**Kick-off: a grinding robot for foundries**

Our dealers' foundry customers still grind flash off steel castings by hand. Dust and vibration wear their grinders out, and replacements are hard to hire. They want a floor-standing six-axis robot arm with its grinding head, which a dealer can install in a cell himself. Plan for 300 a year.

What it must do:
- Carry 210 kg at the tool flange, head included, with 2,700 mm of reach to the wrist centre.
- Turn its three main axes at 100°/s or more and its wrist axes at 150°/s or more, and repeat within ±0.1 mm.
- Serve stations all round its base, with no dead sector.
- Grind with at least 3.5 kW, with a second, smaller tool for pockets. The head must measure its contact force and find the flash itself.

What it must fit:
- Tools to ISO 9409-1-125-6-M10, so that dealers can mount others.
- A slotted iron floor, slots 300 mm apart, M20 bolts.
- A standing area of 1,000 × 1,400 mm, and 1,500 kg complete, which is what the cell cranes lift.
- Three-phase 400 V and 6 bar air. The control cabinet is a separate project.

It works in abrasive dust at up to 55 °C and gets hosed down, so IP65. Two fitters must be able to change any motor, cable or hose without lifting the robot off the floor.

Works cost, without the cabinet: €38,000 at most. We are heavy machine builders. We have no machine that finishes gear teeth after hardening, and tooling has to pay for itself at this volume.

# The design

## What 210 kg at 2,700 mm asks

The payload weighs 2,060 N. With the arm stretched out level, it and the links put about 12,000 N m on the shoulder (A2), using estimated link masses. The elbow (A3) sees 2,060 N × 1.44 m = 2,970 N m from a load at the flange, plus roughly 1,450 N m of its own weight. These two cases size the drives. Stresses are low, so stiffness sizes the links.

## Choosing the arm's layout

| Question | Chosen | Alternative | Why it loses |
|---|---|---|---|
| Frame | Jointed arm on a turning column | Gantry | Covering a 2.7 m radius takes a frame 5.4 m square; we have 1.0 × 1.4 m |
| Shoulder load | Oil cylinder with gas accumulators | Drive alone | 12,000 N m against 6,800 continuous |
| | | Steel spring | 25 kN rising to 33 kN over 201 mm means 40 N/mm and 13.6 kJ: about 70 kg of wire at 700 MPa, deflected 825 mm, where the pins start 549 mm apart |
| A4 and A5 motors | Behind the elbow, with shafts through the arm | At the wrist | Two 130 mm motors side by side take 260 mm; the arm is 238 mm wide |
| Links | Ductile iron | Cast aluminium | 2.4 times the bending in the same section, and dearer; the mass limit allows iron |

The lengths are 330 mm out to the shoulder, 1,150 mm for the link arm, and 1,220 mm along with 115 mm up for the forearm. A2 stops 5° above level, so the reach is 330 + 1,150 cos 5° + 1,225 = 2,701 mm.

## Holding up the shoulder

The cylinder pulls between the column's tail and a horn on the link arm. Its 50 mm bore and 25 mm rod leave 1,473 mm², so 170 bar gives 25 kN. With the link arm upright the lever is only 5 mm. At full reach it is 194 mm and the pull 33 kN, which makes 6,400 N m. The drive keeps 5,600 N m.

## Six drives

| Axis | Standing load | Continuous / peak, N m | Top speed by gearing, at motor rpm |
|---|---|---|---|
| A1 | none; about 3,300 kg m² to accelerate | 4,300 / 7,750 | 120°/s, 4,200 |
| A2 | 5,600 N m | 6,800 / 12,250 | 115°/s, 4,600 |
| A3 | about 4,400 N m | 4,900 / 9,250 | 112°/s, 4,480 |
| A4, A5 | 443 N m at the flange | 1,300 / 2,900 | 179 and 172°/s, 4,510 and 4,340 |
| A6 | 700 N m if the load sits 340 mm off axis | 700 / 1,700 | 220°/s, 4,440 |

- **Motors.** One 36 N m motor serves all three main axes, which keeps the price and the spares list down. Through 240:1 it gives 8,640 N m before losses, so the reducers set the limits. The wrist motors give 11 × 151 = 1,660 N m, the hand motor 7 × 121 = 850 N m.
- **Bearings.** The cycloidal reducers bring their own main bearings. A1 carries about 12,000 + 7,200 N × 0.33 m = 14,400 N m of its 20,000. On A2 the cylinder's sideways offset gives 33 kN × 0.11 m and the links 7.2 kN × 0.19 m, together at most 5,000 of 11,000 N m.
- **Forearm.** About 224 mm across with 13 mm walls, it bends some 0.25 mm under the payload.
- **Wrist neck.** At A5's peak its thinnest ring, 104 mm outside and 89 mm inside, sees 57 MPa.

The A4 and A5 spur gears sit ahead of the 55:1 reducers. Their 0.24 mm of play at a 55 mm radius shrinks to 0.02 mm at the flange. After them it would be 0.9 mm.

## Turning past a full circle

A fixed stop always leaves a dead sector. Here a dog under the column meets a sliding block and drags it 30.5° along a pocket in the base, until a buffer lands on the pocket's end. That stops A1 at ±187°, beyond its ±185° range. Peak torque puts 41 kN on the buffer, or 21 MPa. A buffer takes about 300 J, the loaded arm at full reach and a fifth of its speed. After a harder blow the stop is renewed. At full speed the arm brings ½ × 3,300 × 2.09² = 7,200 J, and a robot's hard stop has to catch that too. This one misses it. Before release, buffers, pocket and pin must be laid out anew for it; the longer braking way needs room in the base, which has to be worked out.

## Pieces and how they are made

At 300 a year, patterns and drill jigs should pay; dies should not.

| Pieces | Material | Process | What it asks of the shape |
|---|---|---|---|
| Base, column, link arm, forearm, wrist neck and body | Ductile iron | Sand cast, machined | Draft, raised pads, openings that hold the cores |
| Swivel housing | Aluminium A356, T6 | Sand cast, machined | Deep threads: M8 screws go in about 16 mm |
| Spur gear housing, tool holders, converter box | Aluminium 6061-T6 | Milled | Few set-ups |
| Spur gears, pinion shafts | 16MnCr5 | Turned, hobbed, case hardened; flanks honed outside | 0.04 mm a side left on the flanks |
| Shafts, pins, bearing sleeve | C45, 42CrMo4; centre shaft 100Cr6 | Turned, mostly ground | Shoulders and circlips |
| Tool flange | 42CrMo4 | Turned, drilled | Standard face |
| Cylinder barrel; rod; piston and guide | S355; 42CrMo4; ductile iron | Turned, ground | Threaded joints |
| Panels, bars, sheet covers | S235 or aluminium 5052 | Laser cut, some bent | Tapped plate in place of nuts |
| Floor plate | S235, 30 mm | Flame cut, drilled | – |

We buy motors, reducers, bevel gears, bearings, seals, accumulators, buffers, spindle, die grinder, force sensor and scanner.

## Cables and hoses through moving joints

The supplies from the base rise through a steel tube of 80 mm bore in the hollow A1 reducer. A free length of about 1.35 m takes up the twist. Motor and resolver cables for A3 to A6 then run inside the link arm. The tool's supply runs outside in a conduit and is plugged at a plate on the forearm, so the wrist's length, which wears first, is changed alone. A sprung shoe pays out 540 mm of it as the wrist turns, pulling with 23 to about 70 N. The conduit ends on a bracket clamped round the tool flange, so that this pull bypasses the force sensor.

## Assembly and service

1. Join base, stop, A1 reducer, column and tube; bolt them to the floor plate.
2. Hang on the link arm, then the forearm.
3. Build the wrist on a bench, shim its bevel gears, and fit it with 20 screws.
4. Pin on the cylinder and charge it.
5. Fit the head, lay the harness, close the boxes and zero the axes.

The rear motors slide out of their couplings. The A6 motor comes out with the wrist. Each motor holds its axis's brake, so whatever hangs on that axis must be propped before the motor is drawn.

## Check against the brief

- **210 kg:** met on torque at the flange. A3 allows the load's centre to lie about 230 mm further out, an estimate.
- **Reach:** met, 2,701 mm against 2,700.
- **Speeds:** not shown. The gearing gives 112°/s at the slowest main axis and 172°/s in the wrist, against 100 and 150. But at 1.6 N m/A the A2 and A3 motors induce 1.6 × 419 / √3 = 387 V at 100°/s, and those of A4 and A5 366 V at 150°/s, which leaves little of the 400 V for the drop under load. Before release windings must be chosen that have the torque at these speeds.
- **±0.1 mm:** to be tested.
- **No dead sector:** met, 370°.
- **Grinding:** met, 4.2 N m at 9,000 rpm = 4.0 kW against 3.5, with an air die grinder, force sensor and line scanner. Finding the flash is to be tested.
- **Tool face, floor, supplies:** met. The flange follows the standard, and the M20 bolts stand in rows 300 mm apart. Motors and spindle are 400 V types, and the die grinder runs on the 6 bar, less about 0.5 lost on the way.
- **Standing area:** met, 870 × 1,380 mm. On their way into the floor the supply lines reach up to about 220 mm behind the floor plate, so the plate is 1,160 mm long; at 1,220 mm the two would be some 40 mm over the 1,400 mm.
- **Mass:** met, 1,348 kg of 1,500; plate and head are estimates.
- **Installation by the dealer:** to be tried. Ten bolts hold the plate and all supplies meet at one panel; the slings for the complete robot still have to be laid out.
- **IP65:** missed as a whole. Gear rooms, forearm, motors, plugs and converter box are sealed, still to be tested. Base and link arm are open cable ways. Before release both must be sealed, with the cables in the A1 tube still free to twist; how has to be worked out, and it will make changing a cable slower. The spindle's cooling vents are open too, and need flaps that shut when the air stops. The A1 stop's pocket drains through its outer wall, as a hole in its floor would let the hose water in among the cables.
- **55 °C:** to be tested.
- **Service in place:** to be tested with two fitters. Motors, cables and hoses come out with the robot standing, but the A6 motor needs the whole wrist off. With 39 kg of reducers and motor besides the iron body and neck, that takes a hoist; where to sling it has to be worked out.
- **€38,000:** not costed; castings, bought parts and tooling must be priced before release. Iron castings, one main motor size and laser-cut panels serve it.
- **Hardened teeth:** a gear shop hones them, at the price of an outside step.

None of the changes due before release is in the model yet: it still has the A1 stop with buffers for about 300 J, the open base and link arm, the spindle's open vents, and motors wound for 1.6 N m/A.

Two weak spots stay open. Beyond 105° of A5, which turns to 125°, the head can pinch its conduit, so the cell must keep within that until bracket and loop are moved clear. The cables bend tightly at A2, A3 and the wrist and will need changing sooner; their bending radii and life must be worked out, and the loops widened to suit.

design.py (build123d, millimetres) builds the pieces and their assembly, and ends with product, the parts list, where each made piece names the folder of its shop programs. Its other words: bodies: what moves as one, the first standing still; joins: how the copies of a body hold; joints: a tree, each at 0 in the pose drawn; stops: copies that meet at the end of a range; loops: pins that close a linkage; couples: gears, screws, belts and cables; followers: pushed along until they touch; springs: their two ends; order: each copy with the way it comes from, and how far; show: about six seconds of the product at work; stands: false if it is held, hung or bolted down; mounted: what a wall, door or bench holds; pushed: stays until it is moved on; yearly: how many are made in a year; spec: the ratings, loads, sizes and flows of such a product; drives: what moves each axis; tools: tool points with their payload; harnesses: wires and cables with their ends, holds and runs, cut to length; tolerances: datums, sizes and fits that matter, by piece. Part 1 of 6:

FILE: design.py
"""Six-axis foundry robot, 210 kg at 2,700 mm, on its floor plate, with a grinding head.

Each link is built in its own frame: x forward, y to the robot's left, z up.
"""

import math
from bisect import bisect
from collections import defaultdict, namedtuple
from functools import cache
from itertools import accumulate

from build123d import *


FRONT, BACK, LEFT, RIGHT, UP, DOWN = (1, 0, 0), (-1, 0, 0), (0, 1, 0), (0, -1, 0), (0, 0, 1), (0, 0, -1)
PITCH = {3: 0.5, 4: 0.7, 5: 0.8, 6: 1, 8: 1.25, 10: 1.5, 12: 1.75, 14: 2, 16: 2, 20: 2.5, 24: 3}
CLEARANCE = {3: 3.4, 4: 4.5, 5: 5.5, 6: 6.6, 8: 9, 10: 11, 12: 13.5, 16: 17.5, 20: 22, 24: 26}
CAP_HEAD = {3: 5.5, 4: 7, 5: 8.5, 6: 10, 8: 13, 10: 16, 12: 18, 16: 24}
LEAD_IN = 0.8
PILOT_PLAY = 0.06
TIGHT, BEARING_FIT, HUB_FIT, SEAL_FIT = 0.04, 0.011, 0.02, 0.3  # interference of pins, of bearings (journal k6, seat M7), what hubs and needle bearings add to that, and of lip seals
SLIDE_FIT = 0.03
CORD, CORD_DEPTH, CORD_WIDTH = 2.5, 2, 3.3  # O-rings are squeezed by a fifth
DRILL_POINT, LONG_DRILL_POINT = 140, 118
DRAFT = 1.5

Cut = namedtuple("Cut", "kind places d depth drilled pitch point countersink", defaults=(0, 0, DRILL_POINT, 0))
Bolts = namedtuple("Bolts", "size circle angles")
Motor = namedtuple("Motor", "side length flange pilot bolts shaft shaft_length socket")
Reducer = namedtuple("Reducer", "carrier body length back hollow flange flange_from flange_to case_bolts carrier_bolts")
Gear = namedtuple("Gear", "module teeth width bore")
Key = namedtuple("Key", "width length")
Clamp = namedtuple("Clamp", "bore width height stud tilt cuff", defaults=(0, 0))
Profile = namedtuple("Profile", "outside bore grooves threads", defaults=((), (), ()))
Groove = namedtuple("Groove", "d start end inside", defaults=(False,))
Thread = namedtuple("Thread", "d pitch start end male", defaults=(True,))
Circlip = namedtuple("Circlip", "d groove thickness height")
EndWasher = namedtuple("EndWasher", "d thickness screw length")
Sector = namedtuple("Sector", "inner outer half height")


def at(x=0, y=0, z=0, way=UP, across=None):
    """A place whose z axis points along way."""
    return Location(Plane((x, y, z), across or (LEFT if way[0] else FRONT), way))


def lift(z, places):
    return [place * Pos(0, 0, z) for place in places]


def spread(count, start=0):
    return tuple(start + k * 360 / count for k in range(count))


def polar(radius, angle):
    return radius * math.cos(math.radians(angle)), radius * math.sin(math.radians(angle))


def ring(place, bolts):
    return [place * Pos(*polar(bolts.circle / 2, angle)) for angle in bolts.angles]


def radial(place, radius, angle, z):
    """A place on a cylinder about that place's z axis, looking outward."""
    return place * Rot(0, 0, angle) * at(radius, 0, z, FRONT)


def grid(place, xs, ys):
    return [place * Pos(x, y) for x in xs for y in ys]


def drilled(places, d, depth):
    """Through holes in a wall of that depth."""
    return Cut("drill", places, d, depth)


def tapped(places, d, depth, through=False, pitch=None):
    pitch = pitch or PITCH[d]
    return Cut("tap", places, d, depth, 0 if through else depth + 2.5 * pitch, pitch)


def sunk(places, d, depth):
    """Counterbores and other flat-bottomed holes that fit nothing."""
    return Cut("sink", places, d, depth)


def seat(places, d, depth):
    """Bored seats with a lead-in."""
    return Cut("seat", places, d, depth)


def bearing_seat(name):
    """The middle of M7 or, for a needle bearing, of P7."""
    return round(BEARINGS[name][1] - BEARING_FIT - (HUB_FIT if name[0] in "HN" else 0), 3)


def reamed(places, d, depth, through=False):
    """H7 holes for pins."""
    return Cut("ream", places, d, depth) if through else Cut("ream", places, d, depth - 1, depth, point=LONG_DRILL_POINT)


def countersunk(places, size, depth):
    return Cut("drill", places, CLEARANCE[size], depth, countersink=round(2.24 * size, 2))


def blind(places, d, depth):
    return Cut("drill", places, d, depth - 1, depth)


def oil_ports(places, depth):
    """Drilled that deep, and tapped at the mouth for a plug M12x1.5."""
    return Cut("tap", places, 12, 18, depth, 1.5, LONG_DRILL_POINT)


def screw_holes(places, size, depth, head_depth=0):
    heads = [sunk(places, CAP_HEAD[size] + 1.5, head_depth)] if head_depth else []
    return [*heads, drilled(lift(-head_depth, places), CLEARANCE[size], depth - head_depth)]


# ---- Axes and pose

PLATE_THICKNESS = 30
SHOULDER_OUT, SHOULDER_HEIGHT = 330, 645
LINK_LENGTH = 1150
ARM_RISE, ARM_LENGTH = 115, 1220
FLANGE_OUT = 215
POSE = {"A1": 37, "A2": -81, "A3": 142.5, "A4": 34, "A5": -67, "A6": -16}
RANGE = {"A1": (-185, 185), "A2": (-140, -5), "A3": (-120, 168), "A4": (-350, 350), "A5": (-125, 125), "A6": (-350, 350)}
# Mastering: each axis has a zero pin on either link. At A1 0, A2 -90, A3 90 and A4 to A6 0 they stand in line, and a slotted gauge drops over both
ZERO_PIN_D, ZERO_PIN_LENGTH, ZERO_PIN_DEPTH = 6, 12, 8
DOWEL_D, DOWEL_LENGTH, DOWEL_DEPTH = 10, 16, 9

BASE = Pos(0, 0, PLATE_THICKNESS)
COLUMN = BASE * Rot(0, 0, 90 - POSE["A1"])
LINK = COLUMN * Pos(SHOULDER_OUT, 0, SHOULDER_HEIGHT) * Rot(0, 90 + POSE["A2"], 0)
ARM = LINK * Pos(0, 0, LINK_LENGTH) * Rot(0, POSE["A3"] - 90, 0)
WRIST = ARM * Pos(ARM_LENGTH, 0, ARM_RISE)
NECK = WRIST * Rot(POSE["A4"], 0, 0)
SWIVEL = NECK * Rot(0, POSE["A5"], 0)
HEAD = SWIVEL * Pos(FLANGE_OUT, 0, 0) * Rot(POSE["A6"], 0, 0)

# ---- Motors, reducers, gears and bearings

MAIN_MOTOR = Motor(180, 270, 18, 114.3, Bolts(12, 200, spread(4, 45)), 35, 55, 28)
WRIST_MOTOR = Motor(130, 195, 12, 110, Bolts(8, 145, spread(4, 45)), 20, 45, 28)
HAND_MOTOR = Motor(100, 190, 10, 80, Bolts(8, 115, spread(4, 45)), 15, -30, 22)  # hollow shaft
MOTOR_PILOT_HEIGHT = 3
MOTOR_COVER, MOTOR_CAP = 9, 12
DRAW_SCREW = at(0, 0, 10 - HAND_MOTOR.shaft_length)  # in the hollow shaft: it draws the centre shaft onto its shims, so that the motor's bearings locate it both ways
MOTOR_PLUG = at(0, 0, HAND_MOTOR.length + MOTOR_CAP)
HAND_MOTOR_CUTS = [tapped([MOTOR_PLUG], 16, MOTOR_CAP + 4, through=True, pitch=1.5)]

A1_REDUCER = Reducer(290, 345, 115, 40, 92, 440, 47, 65, Bolts(12, 380, spread(16, 11.25)), Bolts(16, 240, spread(12, 15)))
A2_REDUCER = Reducer(236, 284, 104, 8, 0, 345, 46, 76, Bolts(12, 314, spread(24, 7.5)), Bolts(16, 200, tuple(a + b for a in spread(4) for b in (-25.5, -8.5, 8.5, 25.5))))
A3_REDUCER = Reducer(200, 240, 110, 31, 0, 290, 21, 46, Bolts(10, 266, spread(24, 7.5)), Bolts(16, 148, spread(12, 15)))
A4_REDUCER = Reducer(126, 150, 120, 0, 37, 190, 14, 30, Bolts(8, 170, spread(16, 11.25)), Bolts(10, 106, tuple(angle for k, angle in enumerate(spread(14, 90)) if k % 7)))
A5_REDUCER = Reducer(130, 160, 66, 6, 20.1, 200, 28, 42, Bolts(8, 180, spread(16, 11.25)), Bolts(10, 90, spread(14)))
A6_REDUCER = Reducer(118, 140, 51, 0, 0, 176, 23, 37, Bolts(8, 158, spread(12, 15)), Bolts(8, 98, spread(12, 15)))
# At 38 kN a screw, the A4 and A5 carriers each hold 3,600 N m by friction alone; the dowels keep the zero beyond that.
A3_DOWELS, A4_DOWELS, A5_DOWELS = Bolts(DOWEL_D, A3_REDUCER.case_bolts.circle, (0,)), Bolts(DOWEL_D, A4_REDUCER.carrier_bolts.circle, (90,)), Bolts(DOWEL_D, 62, (90, 270))
RATIO = {"A1": 210, "A2": 240, "A3": 240, "A4": 55, "A5": 55, "A6": 121}
INPUT_SLEEVE_D, INPUT_PINION_D = 46, 30
CASE_RINGS = {A1_REDUCER: 85, A2_REDUCER: 86, A3_REDUCER: 60, A4_REDUCER: 42, A5_REDUCER: 60, A6_REDUCER: 44}  # how far from the carrier's face its O-ring lies
CARRIER_RINGS = {A1_REDUCER: 205, A2_REDUCER: 105}  # bore of the O-ring in the carrier's face
PLUG_SUNK = 4

WRIST_PINION = Gear(2, 20, 20, 0)
A4_WHEEL, A5_WHEEL = Gear(2, 55, 18, 50), Gear(2, 55, 18, 35)
SIDE_GEAR, IDLER = Gear(2, 28, 14, 15), Gear(2, 27, 14, 32)
A5_BEVEL_PINION, A5_BEVEL_WHEEL, A6_BEVEL = Gear(2.5, 32, 12, 35), Gear(2.5, 32, 12, 20), Gear(2, 24, 10, 15)
A5_PINION_BACK, A5_WHEEL_BACK, A6_BEVEL_BACK = 56, 60, 35  # from the apex to the bearing
MITRE_FRONT = {A5_BEVEL_WHEEL: 34, A6_BEVEL: 18.5}  # from the apex to the end washer
PULLER_BOLTS = Bolts(6, 46, (90, 270))
SHIM = 1  # behind each mitre gear; 0.5 to 1.5 as the mesh asks
BACKLASH = 0.12
# The spur gears run at up to 13 m/s. After the quench a gear shop hones their flanks to grade 6 of ISO 1328, on the ground bore or journal; this shop has no machine for it.
FLANK_STOCK = 0.04  # left a side by the hob
SMALL_KEY, WHEEL_KEY, LONG_KEY = Key(5, 12), Key(6, 14), Key(6, 22)  # DIN 6885 A
KEY_PROUD = 2.5
BEARINGS = {  # the ball bearings have the wider clearance C3, as their tight seats take 0.009 to 0.017 of it
    "6002": (15, 32, 9), "6004": (20, 42, 12), "61904": (20, 37, 9), "61907": (35, 55, 10), "61913": (65, 90, 13),
    "HK1712": (17, 23, 12), "NK30": (30, 40, 20), "NA6906": (30, 47, 30), "NA6908": (40, 62, 40),
}
BARE_NEEDLES = ("HK1712", "NK30")  # without an inner ring: they run on a hardened and ground shaft
CIRCLIPS = {15: Circlip(15, 14.3, 1, 2.2), 32: Circlip(32, 33.7, 1.2, 3.2), 35: Circlip(35, 33, 1.5, 3.9)}  # DIN 471, and DIN 472 in a bore
CIRCLIP_PLAY = 0.1
END_WASHERS = {15: EndWasher(22, 3.5, 5, 16), 20: EndWasher(32, 4, 6, 20)}  # by the shaft's size; they clamp the mitre gears that slide on
END_PLAY = 0.1  # of a side shaft between its bearings

# ---- Floor plate

PLATE_WIDTH, PLATE_LENGTH, PLATE_CORNER, PLATE_SHIFT = 870, 1160, 90, 10  # the supply lines behind it take another 220 of the 1,400
PLATE_TOP = at(0, PLATE_SHIFT, PLATE_THICKNESS)
FLOOR_BOLTS = grid(PLATE_TOP, (-300, 300), (-520, -370, 370, 520)) + grid(PLATE_TOP, (0,), (-520, 520))
SPARE_HOLES = grid(PLATE_TOP, (-362, -130, 130, 362), (-520, 520)) + grid(PLATE_TOP, (-362, 362), (0,))
FOOT_BOLTS = grid(at(), (-228, 228), (-310, 310)) + grid(at(), (-310, 310), (-228, 228))
FOOT_PINS = [at(269, 269), at(-269, -269)]  # a round and a flat-sided locating pin, which take 0.38 of error in their distance
FOOT_PIN_D, FOOT_PIN_HEIGHT, FOOT_PIN_SHANK, FOOT_PIN_PLAY, FOOT_PIN_LAND = 20, 22, 12, 0.1, 3
PLATE_CUTS = [
    drilled(FLOOR_BOLTS + SPARE_HOLES, CLEARANCE[20], PLATE_THICKNESS),
    tapped(lift(PLATE_THICKNESS, FOOT_BOLTS), 24, PLATE_THICKNESS, through=True),
    reamed(lift(PLATE_THICKNESS, FOOT_PINS), FOOT_PIN_SHANK, PLATE_THICKNESS, through=True),
]

# ---- Base frame

FOOT_HALF, FOOT_CORNER, FOOT_WAIST, FOOT_THICKNESS, FOOT_PAD = 377, 220, 352, 22, 32
FOOT_GAP, FOOT_RELIEF = 198, 3
LIFTING_EYES = grid(at(0, 0, FOOT_PAD + 2), (-236, 236), (-236, 236))  # for four eyebolts DIN 580 M20, 860 kg each at 45 degrees, which come out once the robot stands
BASE_HEIGHT, BASE_DECK, BASE_CEILING = 218, 180, 150
A1_CARRIER = at(0, 0, BASE_DECK - 5)
BOX_HALF, BOX_REAR, BOX_HEIGHT, BOX_WALL, BOX_BLEND = 165, -425, 266, 16, 20
PANEL_THICKNESS, LID_THICKNESS, INTERFACE_THICKNESS = 8, 4, 2
PANEL = at(0, BOX_REAR, 0, RIGHT)
PANEL_SCREWS = grid(at(), (-155, 155), (20, 135, 240))
LID_SCREWS = grid(at(), (-154, 154), (-395, -215))
CABLE_TUBE_BOLTS = Bolts(6, 112, spread(4, 45))
CABLE_TUBE_D, CABLE_TUBE_BORE, CABLE_TUBE_FLANGE, CABLE_TUBE_LENGTH = 90, 80, 8, 200
BASE_UNDER = at(0, 0, BASE_CEILING, DOWN)
A1_DRAIN = at(0, 215, 164, LEFT)
EARTH_BOSS = 30
BASE_POSTS = grid(at(0, -285, EARTH_BOSS), (-80, 12), (0,))  # the clamps that anchor the A1 loops stand in the box, right under its lid
BASE_EARTHS = grid(at(105, 0, EARTH_BOSS), (0,), (-375, -300))
ADHESIVE_FILM = 0.1
RATING_PLATE = at(BOX_HALF + 5 + ADHESIVE_FILM, -365, FOOT_RELIEF, FRONT) * Rot(-math.degrees(math.atan(6 / (BOX_HEIGHT - FOOT_RELIEF))), 0, 0) * Pos(0, 212)

# The trailing stop of A1: a dog under the reducer's flange meets the nose of a block, and drags it along a pocket of the base until a buffer lies flat on the pocket's end
# The drive's peak torque gives 41 kN: 21 MPa on the buffer, 130 MPa on the nose and 130 MPa of shear in the pin, which breaks at 190 kN.
# A buffer takes about 300 J, the loaded arm at full reach and a fifth of full speed; after a harder blow the stop is renewed.
TROUGH, OVERTRAVEL = 174, 2
STOP_RING = Rot(0, 0, 180) * Pos(0, 0, TROUGH)
STOP_RING_BORE, STOP_RING_D, STOP_RING_THICKNESS, STOP_RING_PLAY = 312, 358, 8, 0.4
STOP_BLOCK, STOP_NOSE, STOP_DOG = Sector(161, 211, 15, 54), Sector(180, 211, 7.5, 34), Sector(173.5, 199.5, 16, 30)
STOP_SCREWS = Bolts(8, 337, (-10, 10))
STOP_RADIUS, STOP_BUFFER_D, STOP_BUFFER_HEIGHT = 185, 50, 50
STOP_BUFFERS = [Rot(0, 0, way[1] * STOP_BLOCK.half) * at(STOP_RADIUS, 0, -STOP_BLOCK.height / 2, way) for way in (LEFT, RIGHT)]
STOP_PIN_RADIUS, STOP_PIN_D, STOP_PIN_SHANK, STOP_PIN_DEPTH, STOP_PIN_NOSE = 187, 25, 20, 40, 15
STOP_TRAVEL = RANGE["A1"][1] + OVERTRAVEL - 180 + STOP_DOG.half + STOP_NOSE.half
STOP_POCKET, POCKET_WALL, POCKET_END = Sector(158.5, 216, STOP_TRAVEL + STOP_BLOCK.half, STOP_BLOCK.height + 2), 13, 28
POCKET_FLOOR = STOP_RING * Pos(0, 0, -STOP_POCKET.height)
STOP_TRACK = Sector(172, 200, STOP_POCKET.half + 10, 1.7)  # milled 0.3 under the block, which leans on it when it is struck
BASE_ZERO = radial(at(), STOP_POCKET.outer + POCKET_WALL + 1, 135, 183)
BASE_CUTS = [
    seat([at(0, 0, BASE_DECK)], A1_REDUCER.carrier, 5),
    sunk([A1_CARRIER], 200, 2),  # the oil runs through this sump to the drain
    oil_ports([A1_DRAIN], 124),
    blind([A1_CARRIER * Pos(0, 95, -2)], 8, 8),
    seat([BASE_UNDER], CABLE_TUBE_D, 25),
    *screw_holes(ring(BASE_UNDER, A1_REDUCER.carrier_bolts), 16, 25),
    tapped(ring(BASE_UNDER, CABLE_TUBE_BOLTS), 6, 12),
    tapped(BASE_POSTS, 12, EARTH_BOSS - FOOT_RELIEF, through=True),
    sunk(lift(FOOT_PAD + 2, FOOT_BOLTS), 48, 2),
    *screw_holes(lift(FOOT_PAD, FOOT_BOLTS), 24, FOOT_PAD),
    tapped([PANEL * place for place in PANEL_SCREWS], 6, 14),
    tapped(lift(BOX_HEIGHT, LID_SCREWS), 6, 14),
    tapped(BASE_EARTHS, 8, EARTH_BOSS - FOOT_RELIEF, through=True),
    reamed(lift(FOOT_PAD + 2, FOOT_PINS), FOOT_PIN_D, FOOT_PAD + 2, through=True),
    drilled([radial(POCKET_FLOOR, STOP_POCKET.outer + POCKET_WALL + 4, 0, 4)], 10, 2 * POCKET_WALL),  # drains the pocket to the outside
    sunk(LIFTING_EYES, 42, 2),
    tapped(lift(-2, LIFTING_EYES), 20, FOOT_PAD, through=True),
    reamed([BASE_ZERO], ZERO_PIN_D, ZERO_PIN_DEPTH),
]
BLANKING_PLUGS = grid(at(), (74, 121), (150, 195, 240)) + grid(at(), (74, 121), (48,))
BLANKING_THREAD = 32
MOTOR_SOCKET, DATA_SOCKET, PURGE_INLET, EARTH_STUD = Pos(-80, 78), Pos(-5, 125), Pos(121, 95), Pos(26, 50)
TOOL_POWER_SOCKET, TOOL_DATA_SOCKET, GRINDER_AIR_INLET, COOLING_AIR_INLET = Pos(-70, 222), Pos(-115, 222), Pos(-70, 178), Pos(-115, 178)
MOTOR_SOCKET_SCREWS, MOTOR_SOCKET_WINDOW = grid(at(), (-65, 65), (-16, 16)), (112, 36)  # housing size 24 B to EN 175301-801
INTERFACE_PLATE = (-147, -30, 150, 266)  # left, right, bottom, top

# ---- Rotating column

RING_D, RING_BOTTOM, RING_TOP, RING_NOTCHES = 440, 240, 298, 16
COLUMN_PARTING, COLUMN_WALL, COLUMN_DECK = -110, 17, 325
COLUMN_ROWS = [  # x, bottom, top, left, right, fullness
    (-420, 462, 582, -52, -232, 4), (-340, 408, 590, -35, -230, 4), (-240, 346, 591, 10, -190, 4), (-140, 305, 594, 60, -160, 4),
    (0, 300, 606, 100, -146, 4), (110, 302, 675, 125, -141, 4), (220, 335, 750, 110, -139, 3.5), (320, 418, 760, 50, -138, 3.5), (420, 520, 720, 10, -134, 3),
]
BOWL_ROWS = [  # z, length, width, middle y, corner radius
    (RING_TOP - 4, 432, 432, 0, 214), (322, 420, 460, 42, 170), (385, 380, 430, 66, 150), (460, 366, 405, 84, 125),
]
TUB_LENGTH, TUB_WIDTH, TUB_MIDDLE, TUB_CORNER, GUTTER = 300, 325, 85, 85, 19
A1_MOTOR = at(0, 145, COLUMN_DECK)
A2_FACE, A2_FLOOR, COWL_RIM, COWL_BORE = -145, -95, 60, 270
A2_CARRIER = at(SHOULDER_OUT, A2_FACE + 6, SHOULDER_HEIGHT, RIGHT)
A2_MOTOR = at(SHOULDER_OUT, A2_FLOOR, SHOULDER_HEIGHT, LEFT)
TAIL_X, TAIL_Z, TAIL_D, TAIL_LEFT, TAIL_FACE = -405, 522, 142, -40, -275
TAIL_PIN = at(TAIL_X, TAIL_FACE, TAIL_Z, RIGHT)
TAIL_PIN_D, TAIL_PIN_DEPTH = 45, 70
TAIL_PAD, LEDGE, LEDGE_STEP = 596, 335, 18
CONVERTER = at(-360, -160, TAIL_PAD)
CONVERTER_SCREWS = grid(at(), (-45, 45), (-30, 60))
HOSE_BAR = at(-257, -130, TAIL_PAD)
HOSE_BAR_SCREWS = grid(at(), (0,), (-30, 30))
CONDUIT_BAR = at(55, -197, LEDGE)
CONDUIT_BAR_SCREWS = grid(at(), (-16, 16), (0,))
TAIL_CLAMP = at(-255, -90, LEDGE, DOWN)
A2_STOP_RADIUS, A2_STOP_Y, A2_LUG_HALF = 222, -112, 28
BUFFER_D, BUFFER_HEIGHT = 50, 36
RESTING_PADS = [at(SHOULDER_OUT, COLUMN_PARTING + 5, SHOULDER_HEIGHT + 172), at(0, 289, 410, LEFT)]  # the casting lies on them while it is machined
COLUMN_EYES = [RESTING_PADS[0], at(-183, COLUMN_PARTING, 604), at(137, 235, BOWL_ROWS[-1][0])]  # for three eyebolts DIN 580 M16 round its centre of mass
GUSSET, GUSSET_WIDTH = [(-150, 590), (110, 590), (110, 700), (84, 726), (-20, 672)], 48  # from the rear A2 ear down to the tail
SHOULDER_RIB, SHOULDER_RIB_Y, SHOULDER_RIB_WIDTH = [(128, 650), (200, 650), (310, 790), (310, 806), (200, 790), (128, 752)], -75, 18
A1_OIL_PLUG = at(-90, 20, COLUMN_DECK)
TUB_DRAINS = [at(x, TUB_MIDDLE + TUB_WIDTH / 2 + 34, COLUMN_DECK + 4.5, LEFT) for x in (-45, 45)]
STOP_PIN = at(0, -STOP_PIN_RADIUS, RING_BOTTOM, DOWN)
A1_FLANGE = A1_REDUCER.flange_to - A1_REDUCER.flange_from
DOG = Rot(0, 0, -90) * Pos(0, 0, RING_BOTTOM - A1_FLANGE - STOP_DOG.height)
DOG_BOLTS = A1_REDUCER.case_bolts._replace(angles=(-A1_REDUCER.case_bolts.angles[0], A1_REDUCER.case_bolts.angles[0]))
COLUMN_ZEROS = [radial(at(), RING_D / 2 + 0.5, 45, 285), radial(at(SHOULDER_OUT, 0, SHOULDER_HEIGHT, LEFT), 170, -30, -133)]
COLUMN_CUTS = [
    seat([at(0, 0, RING_BOTTOM, DOWN)], A1_REDUCER.body, 52),
    tapped(ring(at(0, 0, RING_BOTTOM, DOWN), A1_REDUCER.case_bolts), 12, 25),
    seat([at(0, 0, RING_BOTTOM + 52, DOWN)], 110, 12),
    sunk([at(0, 0, RING_BOTTOM + 64, DOWN)], CABLE_TUBE_D + 4, 21),
    seat([A1_MOTOR, A2_MOTOR], MAIN_MOTOR.pilot, 5),
    sunk(lift(-5, [A1_MOTOR]), 54, 28),
    sunk(lift(-5, [A2_MOTOR]), 54, 39),
    tapped(ring(A1_MOTOR, MAIN_MOTOR.bolts) + ring(A2_MOTOR, MAIN_MOTOR.bolts), 12, 20),
    seat(lift(6, [A2_CARRIER]), A2_REDUCER.carrier, 6),
    *screw_holes(ring(A2_MOTOR, A2_REDUCER.carrier_bolts), 16, 44, 17),
    seat([TAIL_PIN], TAIL_PIN_D, TAIL_PIN_DEPTH + 2),
    tapped([CONVERTER * place for place in CONVERTER_SCREWS], 6, 12),
    tapped([HOSE_BAR * place for place in HOSE_BAR_SCREWS] + [CONDUIT_BAR * place for place in CONDUIT_BAR_SCREWS] + [TAIL_CLAMP], 8, 16),
    tapped([A1_OIL_PLUG], 16, 33, through=True, pitch=1.5),
    drilled(TUB_DRAINS, 12, 35),
    tapped(COLUMN_EYES, 16, 29),
    reamed([STOP_PIN], STOP_PIN_SHANK, STOP_PIN_DEPTH + 2),
    reamed(COLUMN_ZEROS, ZERO_PIN_D, ZERO_PIN_DEPTH),
]

# ---- Link arm

LINK_PARTING, LINK_WALL = -305, 17
LINK_ROWS = [  # z, rear, front, left, right, fullness
    (-84, -140, 128, -255, -412, 4), (0, -156, 150, -240, -424, 4), (110, -156, 164, -228, -431, 4), (200, -139, 162, -226, -433, 4), (390, -124, 150, -234, -432, 4),
    (570, -119, 140, -245, -430, 4), (790, -114, 128, -254, -425, 4), (930, -114, 122, -250, -414, 4), (1030, -117, 120, -236, -368, 4), (1150, -122, 122, -215, -332, 4),
]
LINK_FLANK = 12  # degrees by which the flanks lean in toward the outer face
HORN_ROWS = [  # x, bottom, top, left, right, fullness
    (-251, -52, -20, -272, -342, 3), (-240, -70, -2, -258, -356, 4.5), (-215, -87, 20, -252, -370, 6), (-170, -90, 62, -250, -391, 7), (-110, -87, 112, -248, -408, 7), (-50, -78, 144, -248, -412, 7),
]
EXIT_HOOD_ROWS = [  # the rim round the elbow cover runs down into a hood over the cable exit: z, rear, front, left, right, fullness
    (940, -62, 62, -290, -396, 4), (962, -80, 80, -290, -413, 5), (1000, -94, 94, -290, -408, 6), (1050, -108, 108, -290, -386, 7), (1100, -116, 116, -290, -360, 8), (1140, -116, 116, -290, -340, 8),
]
HUB_D, HUB_FACE, HUB_BACK = 350, -215, -264
HORN_X, HORN_Z, HORN_FACE, HORN_PIN_D = -193, -36, -360, 30
BALANCER_Y, CLEVIS_GAP = -305, 44
HORN_PIN = at(HORN_X, HORN_FACE, HORN_Z, RIGHT) * Rot(0, 0, 35)
KEEPER_LENGTH, KEEPER_WIDTH, KEEPER_SHIFT, KEEPER_THICKNESS, KEEPER_NOTCH = 84, 50, 14, 6, 10
KEEPER_SCREWS = grid(at(), (0, 32), (0,))
ELBOW_FACE, ELBOW_FLOOR, ELBOW_RIM, ELBOW_BORE = -200, -240, -346, 178
ELBOW_COVER = at(0, -335, LINK_LENGTH, RIGHT)
ELBOW_COVER_D, ELBOW_COVER_THICKNESS, ELBOW_COVER_BOLTS = 200, 2, Bolts(4, 189, spread(4, 45))
CABLE_EXIT, CABLE_EXIT_D = at(0, -392, 1002, RIGHT), 64
BUSHING_BORE = Pos(0, 0, -7) * Rot(-35, 0, 0)  # it points toward A3
A3_STOP_RADIUS, A3_STOP_Y, A3_LUG_HALF = 290, -190, 88
LINK_PADS = -438
LINK_GATE = at(168, LINK_PARTING, 320, FRONT)  # the pad through which it is poured
LINK_BOSSES = grid(at(12, LINK_PADS, 522, RIGHT), (-69, 69), (-72, 72))
LINK_CLAMPS = [at(14, LINK_PADS, 116, RIGHT), at(-6, LINK_PADS, 890, RIGHT)]
LINK_CABLE_CLAMP = at(0, -285, -105, RIGHT)
A2_BUFFERS = [at(way[0] * A2_LUG_HALF, A2_STOP_Y, A2_STOP_RADIUS, way) for way in (FRONT, BACK)]
A3_BUFFERS = [at(way[0] * A3_LUG_HALF, A3_STOP_Y, LINK_LENGTH - A3_STOP_RADIUS, way) for way in (FRONT, BACK)]
LINK_EARTH = at(0, HUB_BACK, 0, RIGHT) * Pos(*polar(157, -120))
A2_OIL_PORTS = [at(way[0] * HUB_D / 2, HUB_FACE - 28, way[2] * HUB_D / 2, way) for way in (FRONT, DOWN)]
LINK_ZEROS = [radial(at(way=LEFT), HUB_D / 2, -30, -228), radial(at(0, 0, LINK_LENGTH, LEFT), 133.5, 180, -212)]
LINK_CUTS = [
    seat([at(0, HUB_FACE, 0, LEFT)], A2_REDUCER.body, 30),
    tapped(ring(at(0, HUB_FACE, 0, LEFT), A2_REDUCER.case_bolts), 12, 23),
    seat([at(0, ELBOW_FACE, LINK_LENGTH, LEFT)], A3_REDUCER.carrier, 6),
    *screw_holes(ring(at(0, ELBOW_FACE - 6, LINK_LENGTH, LEFT), A3_REDUCER.carrier_bolts), 16, 34),
    sunk(ring(at(0, ELBOW_FLOOR - 3, LINK_LENGTH, RIGHT), A3_REDUCER.carrier_bolts), CAP_HEAD[16] + 1.5, 3),
    tapped(ring(ELBOW_COVER, ELBOW_COVER_BOLTS), 4, 10),
    seat([HORN_PIN], HORN_PIN_D, 112),
    tapped([HORN_PIN * KEEPER_SCREWS[1], LINK_CABLE_CLAMP], 8, 13),
    seat([CABLE_EXIT], CABLE_EXIT_D, 20),
    tapped(LINK_BOSSES + LINK_CLAMPS, 12, 13),
    sunk(lift(4, A2_BUFFERS + A3_BUFFERS), BUFFER_D + 1, 4),
    tapped(A2_BUFFERS + A3_BUFFERS, 10, 18),
    tapped([LINK_EARTH], 8, 20),
    oil_ports(A2_OIL_PORTS, 40),
    reamed(LINK_ZEROS, ZERO_PIN_D, ZERO_PIN_DEPTH),
]

# ---- Arm

ARM_REAR, ARM_FRONT, ARM_WALL, ARM_D = -130, 775, 13, 238
ARM_ROWS = [  # x, bottom, top, left, right, fullness
    (-112, 66, 226, 131, -131, 5), (-50, 24, 238, 126, -126, 4), (40, -6, 245, 114, -114, 3.2), (170, -12, 243, 112, -112, 2.8),
    (320, -2, 232, 111, -111, 2.3), (450, 3, 227, 112, -112, 2), (600, -1, 231, 116, -116, 2), (790, -4.5, 234.5, 119.5, -119.5, 2),
]
A3_FACE = -160
A3_CARRIER = at(0, ELBOW_FACE - 6, 0, LEFT)
A3_MOTOR = at(29, 131, 93, LEFT)
A3_SUPPORT = at(A3_MOTOR.position.X, A3_FACE + 66, A3_MOTOR.position.Z, RIGHT)  # a needle bearing carries the pinion 28 from its mesh, with the seal behind it
A3_SEAL_DEPTH, A3_SUPPORT_LENGTH = 28, 33
SHAFT_RADIUS = WRIST_PINION.module * (WRIST_PINION.teeth + A4_WHEEL.teeth) / 2
SHAFT_ANGLES = {"A4": 25, "A5": 155}  # about the forearm, from the left
REAR_MOTORS = {axis: at(ARM_REAR, polar(SHAFT_RADIUS, angle)[0], ARM_RISE + polar(SHAFT_RADIUS, angle)[1], BACK) for axis, angle in SHAFT_ANGLES.items()}
WRIST_BOLTS = Bolts(10, 216, spread(20, 9))
GEAR_PLATE_D, GEAR_PLATE_THICKNESS, GEAR_PLATE_SUNK = 198, 60, 14
ARM_MOUTH = at(ARM_FRONT, 0, ARM_RISE, FRONT)
HATCH = at(400, 122, ARM_RISE, LEFT)
HATCH_D, HATCH_BORE, HATCH_THICKNESS, HATCH_BOLTS = 140, 100, 8, Bolts(6, 122, spread(4, 45))
HATCH_SOCKETS, HATCH_INLET = [Pos(-24, 22), Pos(14, 28)], Pos(-10, -22)  # both leads pass under the A4 shaft
HATCH_RING = 105
ARM_CONDUIT_CLAMP = at(385, -126, 140, RIGHT)
ARM_TOP, ARM_HOSE_CLIP = at(0, 0, 250), at(450, 0, -3, DOWN)
ARM_DRAIN = at(706, 0, -6, DOWN)  # lets condensate out
ARM_CABLE_CLAMP, TRAY_SCREWS = ARM_TOP * Pos(170, 0), grid(at(), (320, 450, 580), (0,))
ARM_BOSSES = [ARM_CABLE_CLAMP, *(ARM_TOP * place for place in TRAY_SCREWS)]
A3_OIL_PORTS = [at(way[0] * 146, A3_FACE + 63, way[2] * 146, way) for way in (BACK, DOWN)]
ARM_ZERO = radial(at(way=LEFT), A3_REDUCER.flange / 2, 180, A3_FACE + 12)
ARM_DOWELS = [*ring(at(0, A3_FACE, 0, RIGHT), A3_DOWELS), ARM_MOUTH * Pos(0, WRIST_BOLTS.circle / 2)]
ARM_CUTS = [
    seat([at(0, A3_FACE, 0, RIGHT)], A3_REDUCER.body, 66),
    tapped(ring(at(0, A3_FACE, 0, RIGHT), A3_REDUCER.case_bolts), 10, 22),
    seat([A3_SUPPORT], bearing_seat("NK30"), A3_SEAL_DEPTH),
    sunk(lift(-A3_SEAL_DEPTH, [A3_SUPPORT]), 34, A3_SUPPORT_LENGTH - A3_SEAL_DEPTH),
    seat([A3_MOTOR], MAIN_MOTOR.pilot, 5),
    tapped(ring(A3_MOTOR, MAIN_MOTOR.bolts), 12, 20),
    seat(list(REAR_MOTORS.values()), WRIST_MOTOR.pilot, 5),
    tapped([hole for place in REAR_MOTORS.values() for hole in ring(place, WRIST_MOTOR.bolts)], 8, 15),
    seat([ARM_MOUTH], GEAR_PLATE_D, GEAR_PLATE_THICKNESS - GEAR_PLATE_SUNK),
    tapped(ring(ARM_MOUTH, WRIST_BOLTS), 10, 22),
    tapped(ring(HATCH, HATCH_BOLTS), 6, 13),
    tapped([ARM_CONDUIT_CLAMP], 12, 13),
    tapped([ARM_CABLE_CLAMP, ARM_HOSE_CLIP], 8, 13),
    tapped(ARM_BOSSES[1:], 8, 15),
    sunk([HATCH], HATCH_RING + 2 * CORD, CORD_DEPTH),
    oil_ports(A3_OIL_PORTS, 33),
    sunk(lift(2, [ARM_DRAIN]), 25, 2),
    tapped([ARM_DRAIN], 16, 18, through=True, pitch=1.5),
    reamed(ARM_DOWELS, DOWEL_D, DOWEL_DEPTH),
    reamed([ARM_ZERO], ZERO_PIN_D, ZERO_PIN_DEPTH),
]

# ---- Wrist, measured from the crossing of A4 and A5

WRIST_REAR, WRIST_FRONT, WRIST_D, WRIST_BORE, WRIST_EDGE = ARM_FRONT - ARM_LENGTH, -205, 238, 172, 14
A4_CARRIER = at(WRIST_FRONT + A4_REDUCER.flange_to, 0, 0, BACK)
GEAR_PLATE_FRONT, GEAR_PLATE_BOLTS = WRIST_REAR + GEAR_PLATE_SUNK, Bolts(6, 185, (60, 120, 195, 245, 295, 345))
PINION_BOLTS = Bolts(0, 2 * SHAFT_RADIUS, tuple(SHAFT_ANGLES.values()))
GEAR_PLATE = at(GEAR_PLATE_FRONT - GEAR_PLATE_THICKNESS, 0, 0, FRONT)
TURNED_OVER = Rot(180, 0, 0)
WRIST_OIL_PORTS = [at(WRIST_REAR + 90, 0, way[2] * WRIST_D / 2, way) for way in (UP, DOWN)]
GEAR_PLATE_RINGS, PINION_SEAL = (28.5, 53), 33
PINION_BEARINGS = GEAR_PLATE_THICKNESS - 2 * BEARINGS["61904"][2]  # a matched pair next to each pinion: 5,800 h at rated torque and half speed
WRIST_DOWEL, WRIST_ZERO = at(WRIST_REAR, 0, WRIST_BOLTS.circle / 2, BACK), at(WRIST_FRONT - 23, 0, WRIST_D / 2)
WRIST_CUTS = [
    seat([at(WRIST_REAR, 0, 0, BACK)], GEAR_PLATE_D, GEAR_PLATE_SUNK),
    sunk([place * TURNED_OVER for place in ring(at(GEAR_PLATE_FRONT, 0, 0, FRONT), PINION_BOLTS)], 47, 50),
    tapped([place * TURNED_OVER for place in ring(at(GEAR_PLATE_FRONT, 0, 0, FRONT), GEAR_PLATE_BOLTS)], 6, 14),
    drilled(ring(at(WRIST_REAR, 0, 0, BACK), WRIST_BOLTS), CLEARANCE[10], 120),
    sunk(ring(at(WRIST_FRONT, 0, 0, FRONT), WRIST_BOLTS), 17, 120),
    seat([at(WRIST_FRONT, 0, 0, FRONT)], A4_REDUCER.body, 32),
    tapped(ring(at(WRIST_FRONT, 0, 0, FRONT), A4_REDUCER.case_bolts), 8, 17),
    reamed([WRIST_DOWEL], DOWEL_D, DOWEL_DEPTH),
    reamed([WRIST_ZERO], ZERO_PIN_D, ZERO_PIN_DEPTH),
    oil_ports(WRIST_OIL_PORTS, 37),
]
GEAR_PLATE_CUTS = [
    seat(ring(at(0, 0, GEAR_PLATE_THICKNESS), PINION_BOLTS), bearing_seat("61904"), GEAR_PLATE_THICKNESS - PINION_BEARINGS),
    seat([place * TURNED_OVER for place in ring(at(), PINION_BOLTS)], bearing_seat("61904"), BEARINGS["61904"][2]),
    seat(ring(at(0, 0, PINION_BEARINGS), PINION_BOLTS), 32, PINION_BEARINGS - PINION_SEAL),
    sunk(ring(at(0, 0, PINION_SEAL), PINION_BOLTS), 28, PINION_SEAL - 9),
    seat([at(0, 0, GEAR_PLATE_THICKNESS)], bearing_seat("61907"), BEARINGS["61907"][2]),
    sunk([at(0, 0, GEAR_PLATE_THICKNESS - 10)], 50, GEAR_PLATE_THICKNESS - 14),
    seat([TURNED_OVER], HAND_MOTOR.pilot, 5),
    tapped(ring(TURNED_OVER, HAND_MOTOR.bolts), 8, 17),
    drilled([place * TURNED_OVER for place in ring(at(), GEAR_PLATE_BOLTS)], CLEARANCE[6], GEAR_PLATE_THICKNESS),
]
NOSE_CAP = at(WRIST_FRONT + 16, 0, 0, FRONT)
NECK_REAR, NECK_STEM_D, NECK_HEAD_D, NECK_LEFT, NECK_RIGHT, NECK_BORE = A4_CARRIER.position.X, 104, 114, 76, -69, 86
SLEEVE_COLLAR_D, SLEEVE_COLLAR, SLEEVE_RECESS = 91, 6, 12  # the collar is pressed to the floor of its recess, 1 clear of the carrier's spigot
SLEEVE_END = SLEEVE_COLLAR - SLEEVE_RECESS - NECK_REAR
NECK_SEAL, NECK_FLOOR = 12, 50  # the seal and its race stay 2 clear of the support bearing
NECK_GEAR_BORE, NECK_GEAR_FLOOR = 87, 43
NECK_COLLAR_D, NECK_RACE_BORE, NECK_RACE_WIDTH = 130, 124, 14
A5_CARRIER = at(0, NECK_LEFT, 0, LEFT)
NECK_DOWELS = {"A4": ring(A4_CARRIER, A4_DOWELS), "A5": ring(A5_CARRIER, A5_DOWELS)}
NECK_ZEROS = [at(NECK_REAR + 20, 0, NECK_COLLAR_D / 2), at(0, 46, NECK_HEAD_D / 2 - 1)]
NECK_BEARING_FLOOR = NECK_RIGHT + NECK_SEAL + BEARINGS["61913"][2]
NECK_CUTS = [
    seat([A4_CARRIER], SLEEVE_COLLAR_D, SLEEVE_RECESS),
    seat(lift(-SLEEVE_RECESS, [A4_CARRIER]), NECK_BORE, 95),
    tapped(ring(A4_CARRIER, A4_REDUCER.carrier_bolts), 10, 17),
    seat([at(0, NECK_RIGHT, 0, RIGHT)], bearing_seat("61913"), NECK_BEARING_FLOOR - NECK_RIGHT),
    sunk([at(0, NECK_BEARING_FLOOR, 0, RIGHT)], NECK_GEAR_BORE, NECK_GEAR_FLOOR - NECK_BEARING_FLOOR),
    seat([A5_CARRIER], bearing_seat("6004"), NECK_LEFT - A5_WHEEL_BACK),
    sunk([at(0, A5_WHEEL_BACK, 0, LEFT)], 37, A5_WHEEL_BACK - NECK_FLOOR),
    tapped(ring(A5_CARRIER, A5_REDUCER.carrier_bolts), 10, 19),
    reamed(NECK_DOWELS["A4"] + NECK_DOWELS["A5"], DOWEL_D, DOWEL_DEPTH),
    reamed(NECK_ZEROS, ZERO_PIN_D, ZERO_PIN_DEPTH),
]
SWIVEL_D, SWIVEL_INNER, SWIVEL_LEFT, SWIVEL_RIGHT, SWIVEL_FRONT = 214, 80, NECK_LEFT + A5_REDUCER.flange_from, -90, 160
CROSS_SHAFT_X, CROSS_BORE = SIDE_GEAR.module * (SIDE_GEAR.teeth + IDLER.teeth), 56
A6_CARRIER = at(SWIVEL_FRONT + A6_REDUCER.flange_to, 0, 0, BACK)
SIDE_CASE = at(0, SWIVEL_RIGHT, 0, RIGHT)
SIDE_CASE_SCREWS = grid(at(), (112,), (-46, 46)) + grid(at(), (131,), (-42, 42))
SWIVEL_ZEROS = [at(0, (SWIVEL_INNER + SWIVEL_LEFT) / 2, SWIVEL_D / 2), at(SWIVEL_FRONT - 10, 0, A6_REDUCER.flange / 2)]
CROSS_CORE, CROSS_GEAR_BORE = 48, 54
CHEEK_POCKET, CHEEK_POCKET_DEPTH = [(55, 87), (126, 64), (88, 52)], 12
SWIVEL_CUTS = [
    seat([at(0, SWIVEL_LEFT, 0, LEFT)], A5_REDUCER.body, SWIVEL_LEFT - SWIVEL_INNER),
    tapped(ring(at(0, SWIVEL_LEFT, 0, LEFT), A5_REDUCER.case_bolts), 8, 18),
    sunk([SIDE_CASE * Pos(CROSS_SHAFT_X, 0)], CROSS_BORE + 2 * CORD_WIDTH, CORD_DEPTH),
    seat([SIDE_CASE * Pos(CROSS_SHAFT_X, 0, -CORD_DEPTH)], CROSS_BORE, 12),
    sunk([SIDE_CASE * Pos(CROSS_SHAFT_X, 0, -CORD_DEPTH - 12)], CROSS_GEAR_BORE, 66),
    seat([at(SWIVEL_FRONT, 0, 0, FRONT)], A6_REDUCER.body, 15),
    tapped(ring(at(SWIVEL_FRONT, 0, 0, FRONT), A6_REDUCER.case_bolts), 8, 18),
    tapped([SIDE_CASE * place for place in SIDE_CASE_SCREWS], 8, 18),
    reamed(SWIVEL_ZEROS, ZERO_PIN_D, ZERO_PIN_DEPTH),
]
SIDE_CASE_REAR, SIDE_CASE_FRONT, SIDE_CASE_HALF, SIDE_CASE_THICKNESS, SIDE_CASE_FLOOR = -57, 157, 58, 32, 12
SIDE_NOSE = SWIVEL_RIGHT + A6_BEVEL_BACK
SIDE_BEARING = NECK_RIGHT - SWIVEL_RIGHT
SIDE_SHOULDERS = (SIDE_NOSE + BEARINGS["6002"][2], SIDE_CASE_FLOOR - BEARINGS["6002"][2])
# The A5 reducer alone locates the swivel endwise: the support bearing's inner ring floats on a g6 journal. That journal centres the spur gear housing,
# and an oval pilot, which takes 0.5 of error in their distance, only clocks it.
SIDE_HUB_D, SIDE_HUB, SIDE_JOURNAL, SIDE_PILOT_WIDTH, SIDE_PILOT = 104, SIDE_BEARING - 2, BEARINGS["61913"][0] - 0.02, 48, 12
SIDE_SPIGOTS = [  # x, diameter, height
    (0, BEARINGS["61913"][0] + BEARING_FIT, SIDE_HUB + 12), (0, SIDE_JOURNAL, NECK_BEARING_FLOOR - SWIVEL_RIGHT), (0, 42, -SIDE_NOSE), (CROSS_SHAFT_X, 42, -SIDE_NOSE),
]
IDLER_BOSS_D, IDLER_GRIP = 32, 27  # at peak torque the pin's 1,250 N press on the edge of its seat with 20 MPa; the fit holds it with 33 MPa or more when warm
SIDE_SHAFTS = grid(at(), (0, CROSS_SHAFT_X), (0,))
SIDE_COVER_THICKNESS, SIDE_COVER_EDGE, GEAR_ROOM_WIDTH, SIDE_RING_WIDTH, SIDE_GROOVE = 4, 2.5, 63, 70, 3
SIDE_OIL_PORT = at(SIDE_CASE_FRONT, 0, 21, FRONT)
SIDE_COVER_SCREWS = grid(at(), (22, 82), (-48, 48)) + grid(at(), (-38,), (-28, 28)) + grid(at(), (147,), (-22, 22))
SIDE_CASE_CUTS = [
    seat(lift(SIDE_CASE_FLOOR, SIDE_SHAFTS), bearing_seat("6002"), BEARINGS["6002"][2] + END_PLAY),
    seat([place * TURNED_OVER for place in lift(SIDE_NOSE, SIDE_SHAFTS)], bearing_seat("6002"), BEARINGS["6002"][2]),
    sunk(lift(SIDE_SHOULDERS[1], SIDE_SHAFTS), 27, SIDE_SHOULDERS[1] - SIDE_SHOULDERS[0]),
    seat([at(CROSS_SHAFT_X / 2, 0, SIDE_CASE_FLOOR)], BEARINGS["6002"][0], IDLER_GRIP + 1),
    *screw_holes(lift(SIDE_CASE_THICKNESS, SIDE_CASE_SCREWS), 8, SIDE_CASE_THICKNESS, 12),
    tapped(lift(SIDE_CASE_THICKNESS, SIDE_COVER_SCREWS), 5, 11),
    tapped([SIDE_OIL_PORT], 12, 17, through=True, pitch=1.5),
]

# Tool flange to ISO 9409-1-125-6-M10
FLANGE_D, FLANGE_THICKNESS, FLANGE_CENTRE, FLANGE_BOLTS = 160, FLANGE_OUT - A6_CARRIER.position.X, 80, Bolts(10, 125, spread(6))
FLANGE_PIN, FLANGE_ZERO = Pos(0, FLANGE_BOLTS.circle / 2), radial(at(), FLANGE_D / 2, 90, -FLANGE_THICKNESS / 2)
FLANGE_CUTS = [
    tapped(ring(at(), FLANGE_BOLTS), 10, 12),
    seat([FLANGE_PIN], 10, 10),
    *screw_holes(ring(at(), A6_REDUCER.carrier_bolts), 8, FLANGE_THICKNESS, 9),
    reamed([FLANGE_ZERO], ZERO_PIN_D, ZERO_PIN_DEPTH),
]

# ---- Counterbalance, along z from its rear pivot
# It pulls with 25 kN at 170 bar when the link arm is upright, and with 33 kN at full reach (250 bar after a fast move).
# There it bears 6,400 of the 12,000 N m on A2, which leaves 5,600 to the drive.

REAR_PIVOT = (COLUMN * Pos(TAIL_X, BALANCER_Y, TAIL_Z)).position
FRONT_PIVOT = (LINK * Pos(HORN_X, BALANCER_Y, HORN_Z)).position
PIVOT_DISTANCE = (FRONT_PIVOT - REAR_PIVOT).length
CYLINDER = Location(Plane(REAR_PIVOT, Plane(COLUMN).y_dir, FRONT_PIVOT - REAR_PIVOT))

ROD = CYLINDER * Pos(0, 0, PIVOT_DISTANCE)
REAR_EYE_D, REAR_EYE_WIDTH, REAR_EYE_FACE = 118, 52, 67
BARREL_D, BARREL_BORE, BARREL_THREAD, BARREL_FROM, BARREL_LENGTH = 70, 50, 56, 72, 309
MANIFOLD_FROM, MANIFOLD_THICKNESS, MANIFOLD_WIDTH, MANIFOLD_HEIGHT = BARREL_FROM + BARREL_LENGTH, 46, 84, 244
ROD_D, ROD_LENGTH, ROD_EYE_D, ROD_EYE_WIDTH, ROD_EYE_FACE = 25, 369, 70, 36, 61
EYE_STUD = 24
PISTON_LENGTH, PISTON_SKIRT, PISTON_SKIRT_D, PISTON_RING, PISTON_GROOVE = 24, 12, 34, 6, 7  # the skirt takes the rod's end and its O-ring, and dips into the rod guide
BALANCER_STROKE = [-3, 237]  # from where it is drawn; the forward A2 buffer touches at 206, and is squeezed by three quarters at 229
ACCUMULATOR_D, ACCUMULATOR_LENGTH, ACCUMULATOR_OFFSET = 106, 172, 98
ACCUMULATOR_PORTS = grid(TURNED_OVER, (0,), (-ACCUMULATOR_OFFSET, ACCUMULATOR_OFFSET))
OIL_WAY = 26
END_PORTS = [at(0, way[1] * MANIFOLD_HEIGHT / 2, OIL_WAY, way) for way in (LEFT, RIGHT)]
GAUGE_PORT, BLEED_PORT = (at(-MANIFOLD_WIDTH / 2, y, OIL_WAY, BACK) for y in (-42, 25))
BARREL_RING, BARREL_VENT = 60, at(0, -BARREL_D / 2, 25, RIGHT)
MANIFOLD_CUTS = [
    seat([at(0, 0, MANIFOLD_THICKNESS)], BARREL_THREAD + 2, MANIFOLD_THICKNESS),
    sunk([TURNED_OVER], BARREL_RING + 2 * CORD, CORD_DEPTH),
    tapped(ACCUMULATOR_PORTS, 18, 14, pitch=1.5),  # ports to ISO 9974, for stud ends that carry their own seal
    tapped(END_PORTS + [GAUGE_PORT, BLEED_PORT], 12, 14, pitch=1.5),
    sunk(ACCUMULATOR_PORTS, 6, OIL_WAY),
    sunk([GAUGE_PORT, BLEED_PORT], 5, MANIFOLD_WIDTH / 2),
    sunk(END_PORTS, 9, MANIFOLD_HEIGHT / 2 - 26),
]
REAR_EYE_NIPPLE, ROD_EYE_NIPPLE = radial(at(), REAR_EYE_D / 2, 60, 0), radial(at(), ROD_EYE_D / 2, 75, 0)  # each feeds the groove of its bearing's outer ring
REAR_EYE_CUTS = [
    seat([at(0, 0, REAR_EYE_WIDTH / 2)], bearing_seat("NA6908"), REAR_EYE_WIDTH),
    tapped([at(REAR_EYE_FACE, 0, 0, FRONT)], 20, EYE_STUD + 2, pitch=1.5),
    Cut("tap", [REAR_EYE_NIPPLE], 6, 8, 30, PITCH[6]),
]
ROD_EYE_CUTS = [
    seat([at(0, 0, ROD_EYE_WIDTH / 2)], bearing_seat("NA6906"), ROD_EYE_WIDTH),
    tapped([at(ROD_EYE_FACE, 0, 0, FRONT)], 20, EYE_STUD + 2, pitch=1.5),
    Cut("tap", [ROD_EYE_NIPPLE], 6, 8, 14, PITCH[6]),
]

# ---- Resolver converter box

CONVERTER_LENGTH, CONVERTER_WIDTH, CONVERTER_HEIGHT, CONVERTER_WALL, CONVERTER_FLOOR, CONVERTER_LID = 160, 166, 74, 6, 10, 3
GASKET_WIDTH, GASKET_THICKNESS, GASKET_REBATE = 3.5, 3, 2
CONVERTER_LID_SCREWS = grid(at(), (-73, 73), (-76, 76))
BOARD_LENGTH, BOARD_WIDTH, BOARD_THICKNESS, BOARD_HOLE, BOARD_CORNER = 140, 84, 1.6, 3.2, 2
BOARD = at(0, -20, 26)
BOARD_SCREWS = grid(at(), (-64, 64), (-36, 14))
GLAND_PITCH = 19
BOARD_SOCKETS = (3, 4, 5, 6, 1, 2, 7)  # the axis behind each gland; 7 is the data cable
GLANDS = [at(GLAND_PITCH * (k - 3), CONVERTER_WIDTH / 2, 32, LEFT) for k in range(7)]
CONVERTER_CUTS = [
    tapped(lift(CONVERTER_HEIGHT, CONVERTER_LID_SCREWS), 4, 10),
    drilled(lift(CONVERTER_FLOOR, CONVERTER_SCREWS), CLEARANCE[6], CONVERTER_FLOOR),
    tapped([at(0, BOARD.position.Y, CONVERTER_FLOOR) * place for place in BOARD_SCREWS], 3, 6),
    tapped(GLANDS, 12, CONVERTER_WALL + 3, through=True, pitch=1.5),
]

# ---- Cable clamps and their bars

BUNDLE_D, TRUNK_D, TOOL_BUNDLE_D, WRIST_CONDUIT_D, CLAMP_STUD = 32, 37, 27, 39, 12
CLAMP_SIZES = {
    "Conduit clamp": Clamp(58, 40, 54, 12), "Conduit guide": Clamp(80, 30, 54, 12), "Conduit end clamp": Clamp(58, 50, 76, 12, 45), "Conduit cuff clamp": Clamp(58, 40, 54, 12, cuff=130),
    "Hose clamp": Clamp(WRIST_CONDUIT_D, 34, 54, 12), "Hose guide": Clamp(52, 34, 54, 12), "Hose post": Clamp(TOOL_BUNDLE_D, 30, 100, 12), "Hose clip": Clamp(TOOL_BUNDLE_D, 20, 26, 8),
    "Cable clamp": Clamp(BUNDLE_D, 20, 30, 8), "Trunk clamp": Clamp(TRUNK_D, 20, 32, 8), "Cable post": Clamp(TRUNK_D, 30, 48, 12), "Hose anchor": Clamp(TOOL_BUNDLE_D, 30, 95, 12, 25),
}
TRAY_REAR, TRAY_FRONT, TRAY_MIDDLE, TRAY_THICKNESS = 225, 690, 142, 12
HOSE_COVER_REAR, HOSE_COVER_LENGTH, HOSE_COVER_HALF, HOSE_COVER_HEIGHT, HOSE_COVER_BRIM = 335, 300, 166, 90, 188
# Under the cover the wrist's conduit runs round a shoe that two springs push rearward: it pays out twice the stroke, at a pull of 23 to 71 N
RETRACTOR = ARM_TOP * Pos(232, TRAY_MIDDLE, TRAY_THICKNESS)
RETRACTOR_LENGTH, RETRACTOR_END, RETRACTOR_HEIGHT, RETRACTOR_STROKE, RETRACTOR_ROD_D = 454, 12, 26, 270, 12
RETRACTOR_RODS = [at(0, y, 15, FRONT) for y in (-22, 22)]
RETRACTOR_SCREWS = grid(at(), (RETRACTOR_END / 2, RETRACTOR_LENGTH - RETRACTOR_END / 2), (-100, 100))
SHOE_CENTRE, SHOE_RADIUS, SPRING_SEAT = 118, 117, 52
SPRING_FITTED = RETRACTOR_LENGTH - RETRACTOR_END - SPRING_SEAT
TRAY_CLAMPS = grid(at(660, TRAY_MIDDLE, TRAY_THICKNESS), (0,), (-SHOE_RADIUS, SHOE_RADIUS))
HOSE_COVER = ARM_TOP * Pos(HOSE_COVER_REAR, TRAY_MIDDLE, TRAY_THICKNESS)
HOSE_COVER_SCREWS = grid(at(), (30, HOSE_COVER_LENGTH - 30), (8 - HOSE_COVER_BRIM, HOSE_COVER_BRIM - 8))
# The tool's supply is plugged on both sides of a plate under the tray, so that the wrist's length is changed alone
JUNCTION = at(610, 246, 0, FRONT)
JUNCTION_HALF, JUNCTION_DROP, JUNCTION_THICKNESS, COUPLER_REACH, COUPLER_HEIGHT = 48, 124, 12, 28, 24
JUNCTION_PORTS = dict(zip(("power", "bus", "grinder air", "cooling air"), grid(at(0, -80), (-22, 22), (-20, 20))))
JUNCTION_SCREWS = [at(x, 0, JUNCTION_THICKNESS / 2, LEFT) for x in (-36, 36)]
CONDUIT_BAR_WIDTH, CONDUIT_BAR_THICKNESS = 56, 12
BAR_CONDUIT_CLAMP, BAR_CABLE_CLAMP = at(0, -183, CONDUIT_BAR_THICKNESS), at(0, -70, 0, DOWN)
HOSE_BAR_WIDTH, HOSE_BAR_THICKNESS = 40, 12
BAR_MAIN_CLAMP, BAR_HOSE_CLAMP = at(0, 190, HOSE_BAR_THICKNESS), at(0, -75, HOSE_BAR_THICKNESS)

# ---- Grinding head, measured from the flange

SENSOR_D, SENSOR_THICKNESS, SENSOR_BOLTS = 200, 26, Bolts(8, 110, spread(6, 30))
HEAD_PLATE = at(SENSOR_THICKNESS, 0, 0, FRONT)
HEAD_PLATE_THICKNESS, HEAD_HALF, HEAD_BOTTOM, HEAD_TOP = 20, 66, -150, 300
HEAD_FACE = SENSOR_THICKNESS + HEAD_PLATE_THICKNESS
CHEEK_THICKNESS = 8
CHEEK_OUTLINE = [(SENSOR_THICKNESS, 55), (50, 55), (90, 8), (124, 0), (124, -84), (94, -84), (66, -58), (SENSOR_THICKNESS, -55)]
CHEEK_PLATE_SCREWS = [(SENSOR_THICKNESS + HEAD_PLATE_THICKNESS / 2, z) for z in (-44, 0, 44)]
CHEEK_HOUSING_SCREWS = [(107, z) for z in (-10, -41, -72)]
SPINDLE_X, SPINDLE_D, SPINDLE_TOP, SPINDLE_NOSE = 174, 80, 106, -280
HOUSING_REAR, HOUSING_FRONT, HOUSING_HEIGHT, SLIT = 94, 240, 145, 3
HOUSING_STEP, HOUSING_BAND = 156, 42
HOUSING_SCREWS = [at(230, -20, z, RIGHT) for z in (-114, -134)]
WHEEL_D, WHEEL_HEIGHT, WHEEL_TOP = 100, 46, -316
HOOD_REAR, HOOD_LENGTH, HOOD_HALF, HOOD_DROP, HOOD_THICKNESS, HOOD_RADIUS = -66, 102, 52, 84, 2, 3
HOOD_SCREWS = grid(at(), (-25, 25), (0,))
DIE_GRINDER = Pos(172, 0, 222) * Rot(0, 28, 0)
DIE_GRINDER_D = 44
HOLDER_HALF, HOLDER_DEPTH = 32, 56
HOLDER_SET_SCREW = DIE_GRINDER * at(0, -HOLDER_HALF, -HOLDER_DEPTH / 2, RIGHT)
HOLDER_SCREWS = grid(at(), (-18, 18), (225, 275))
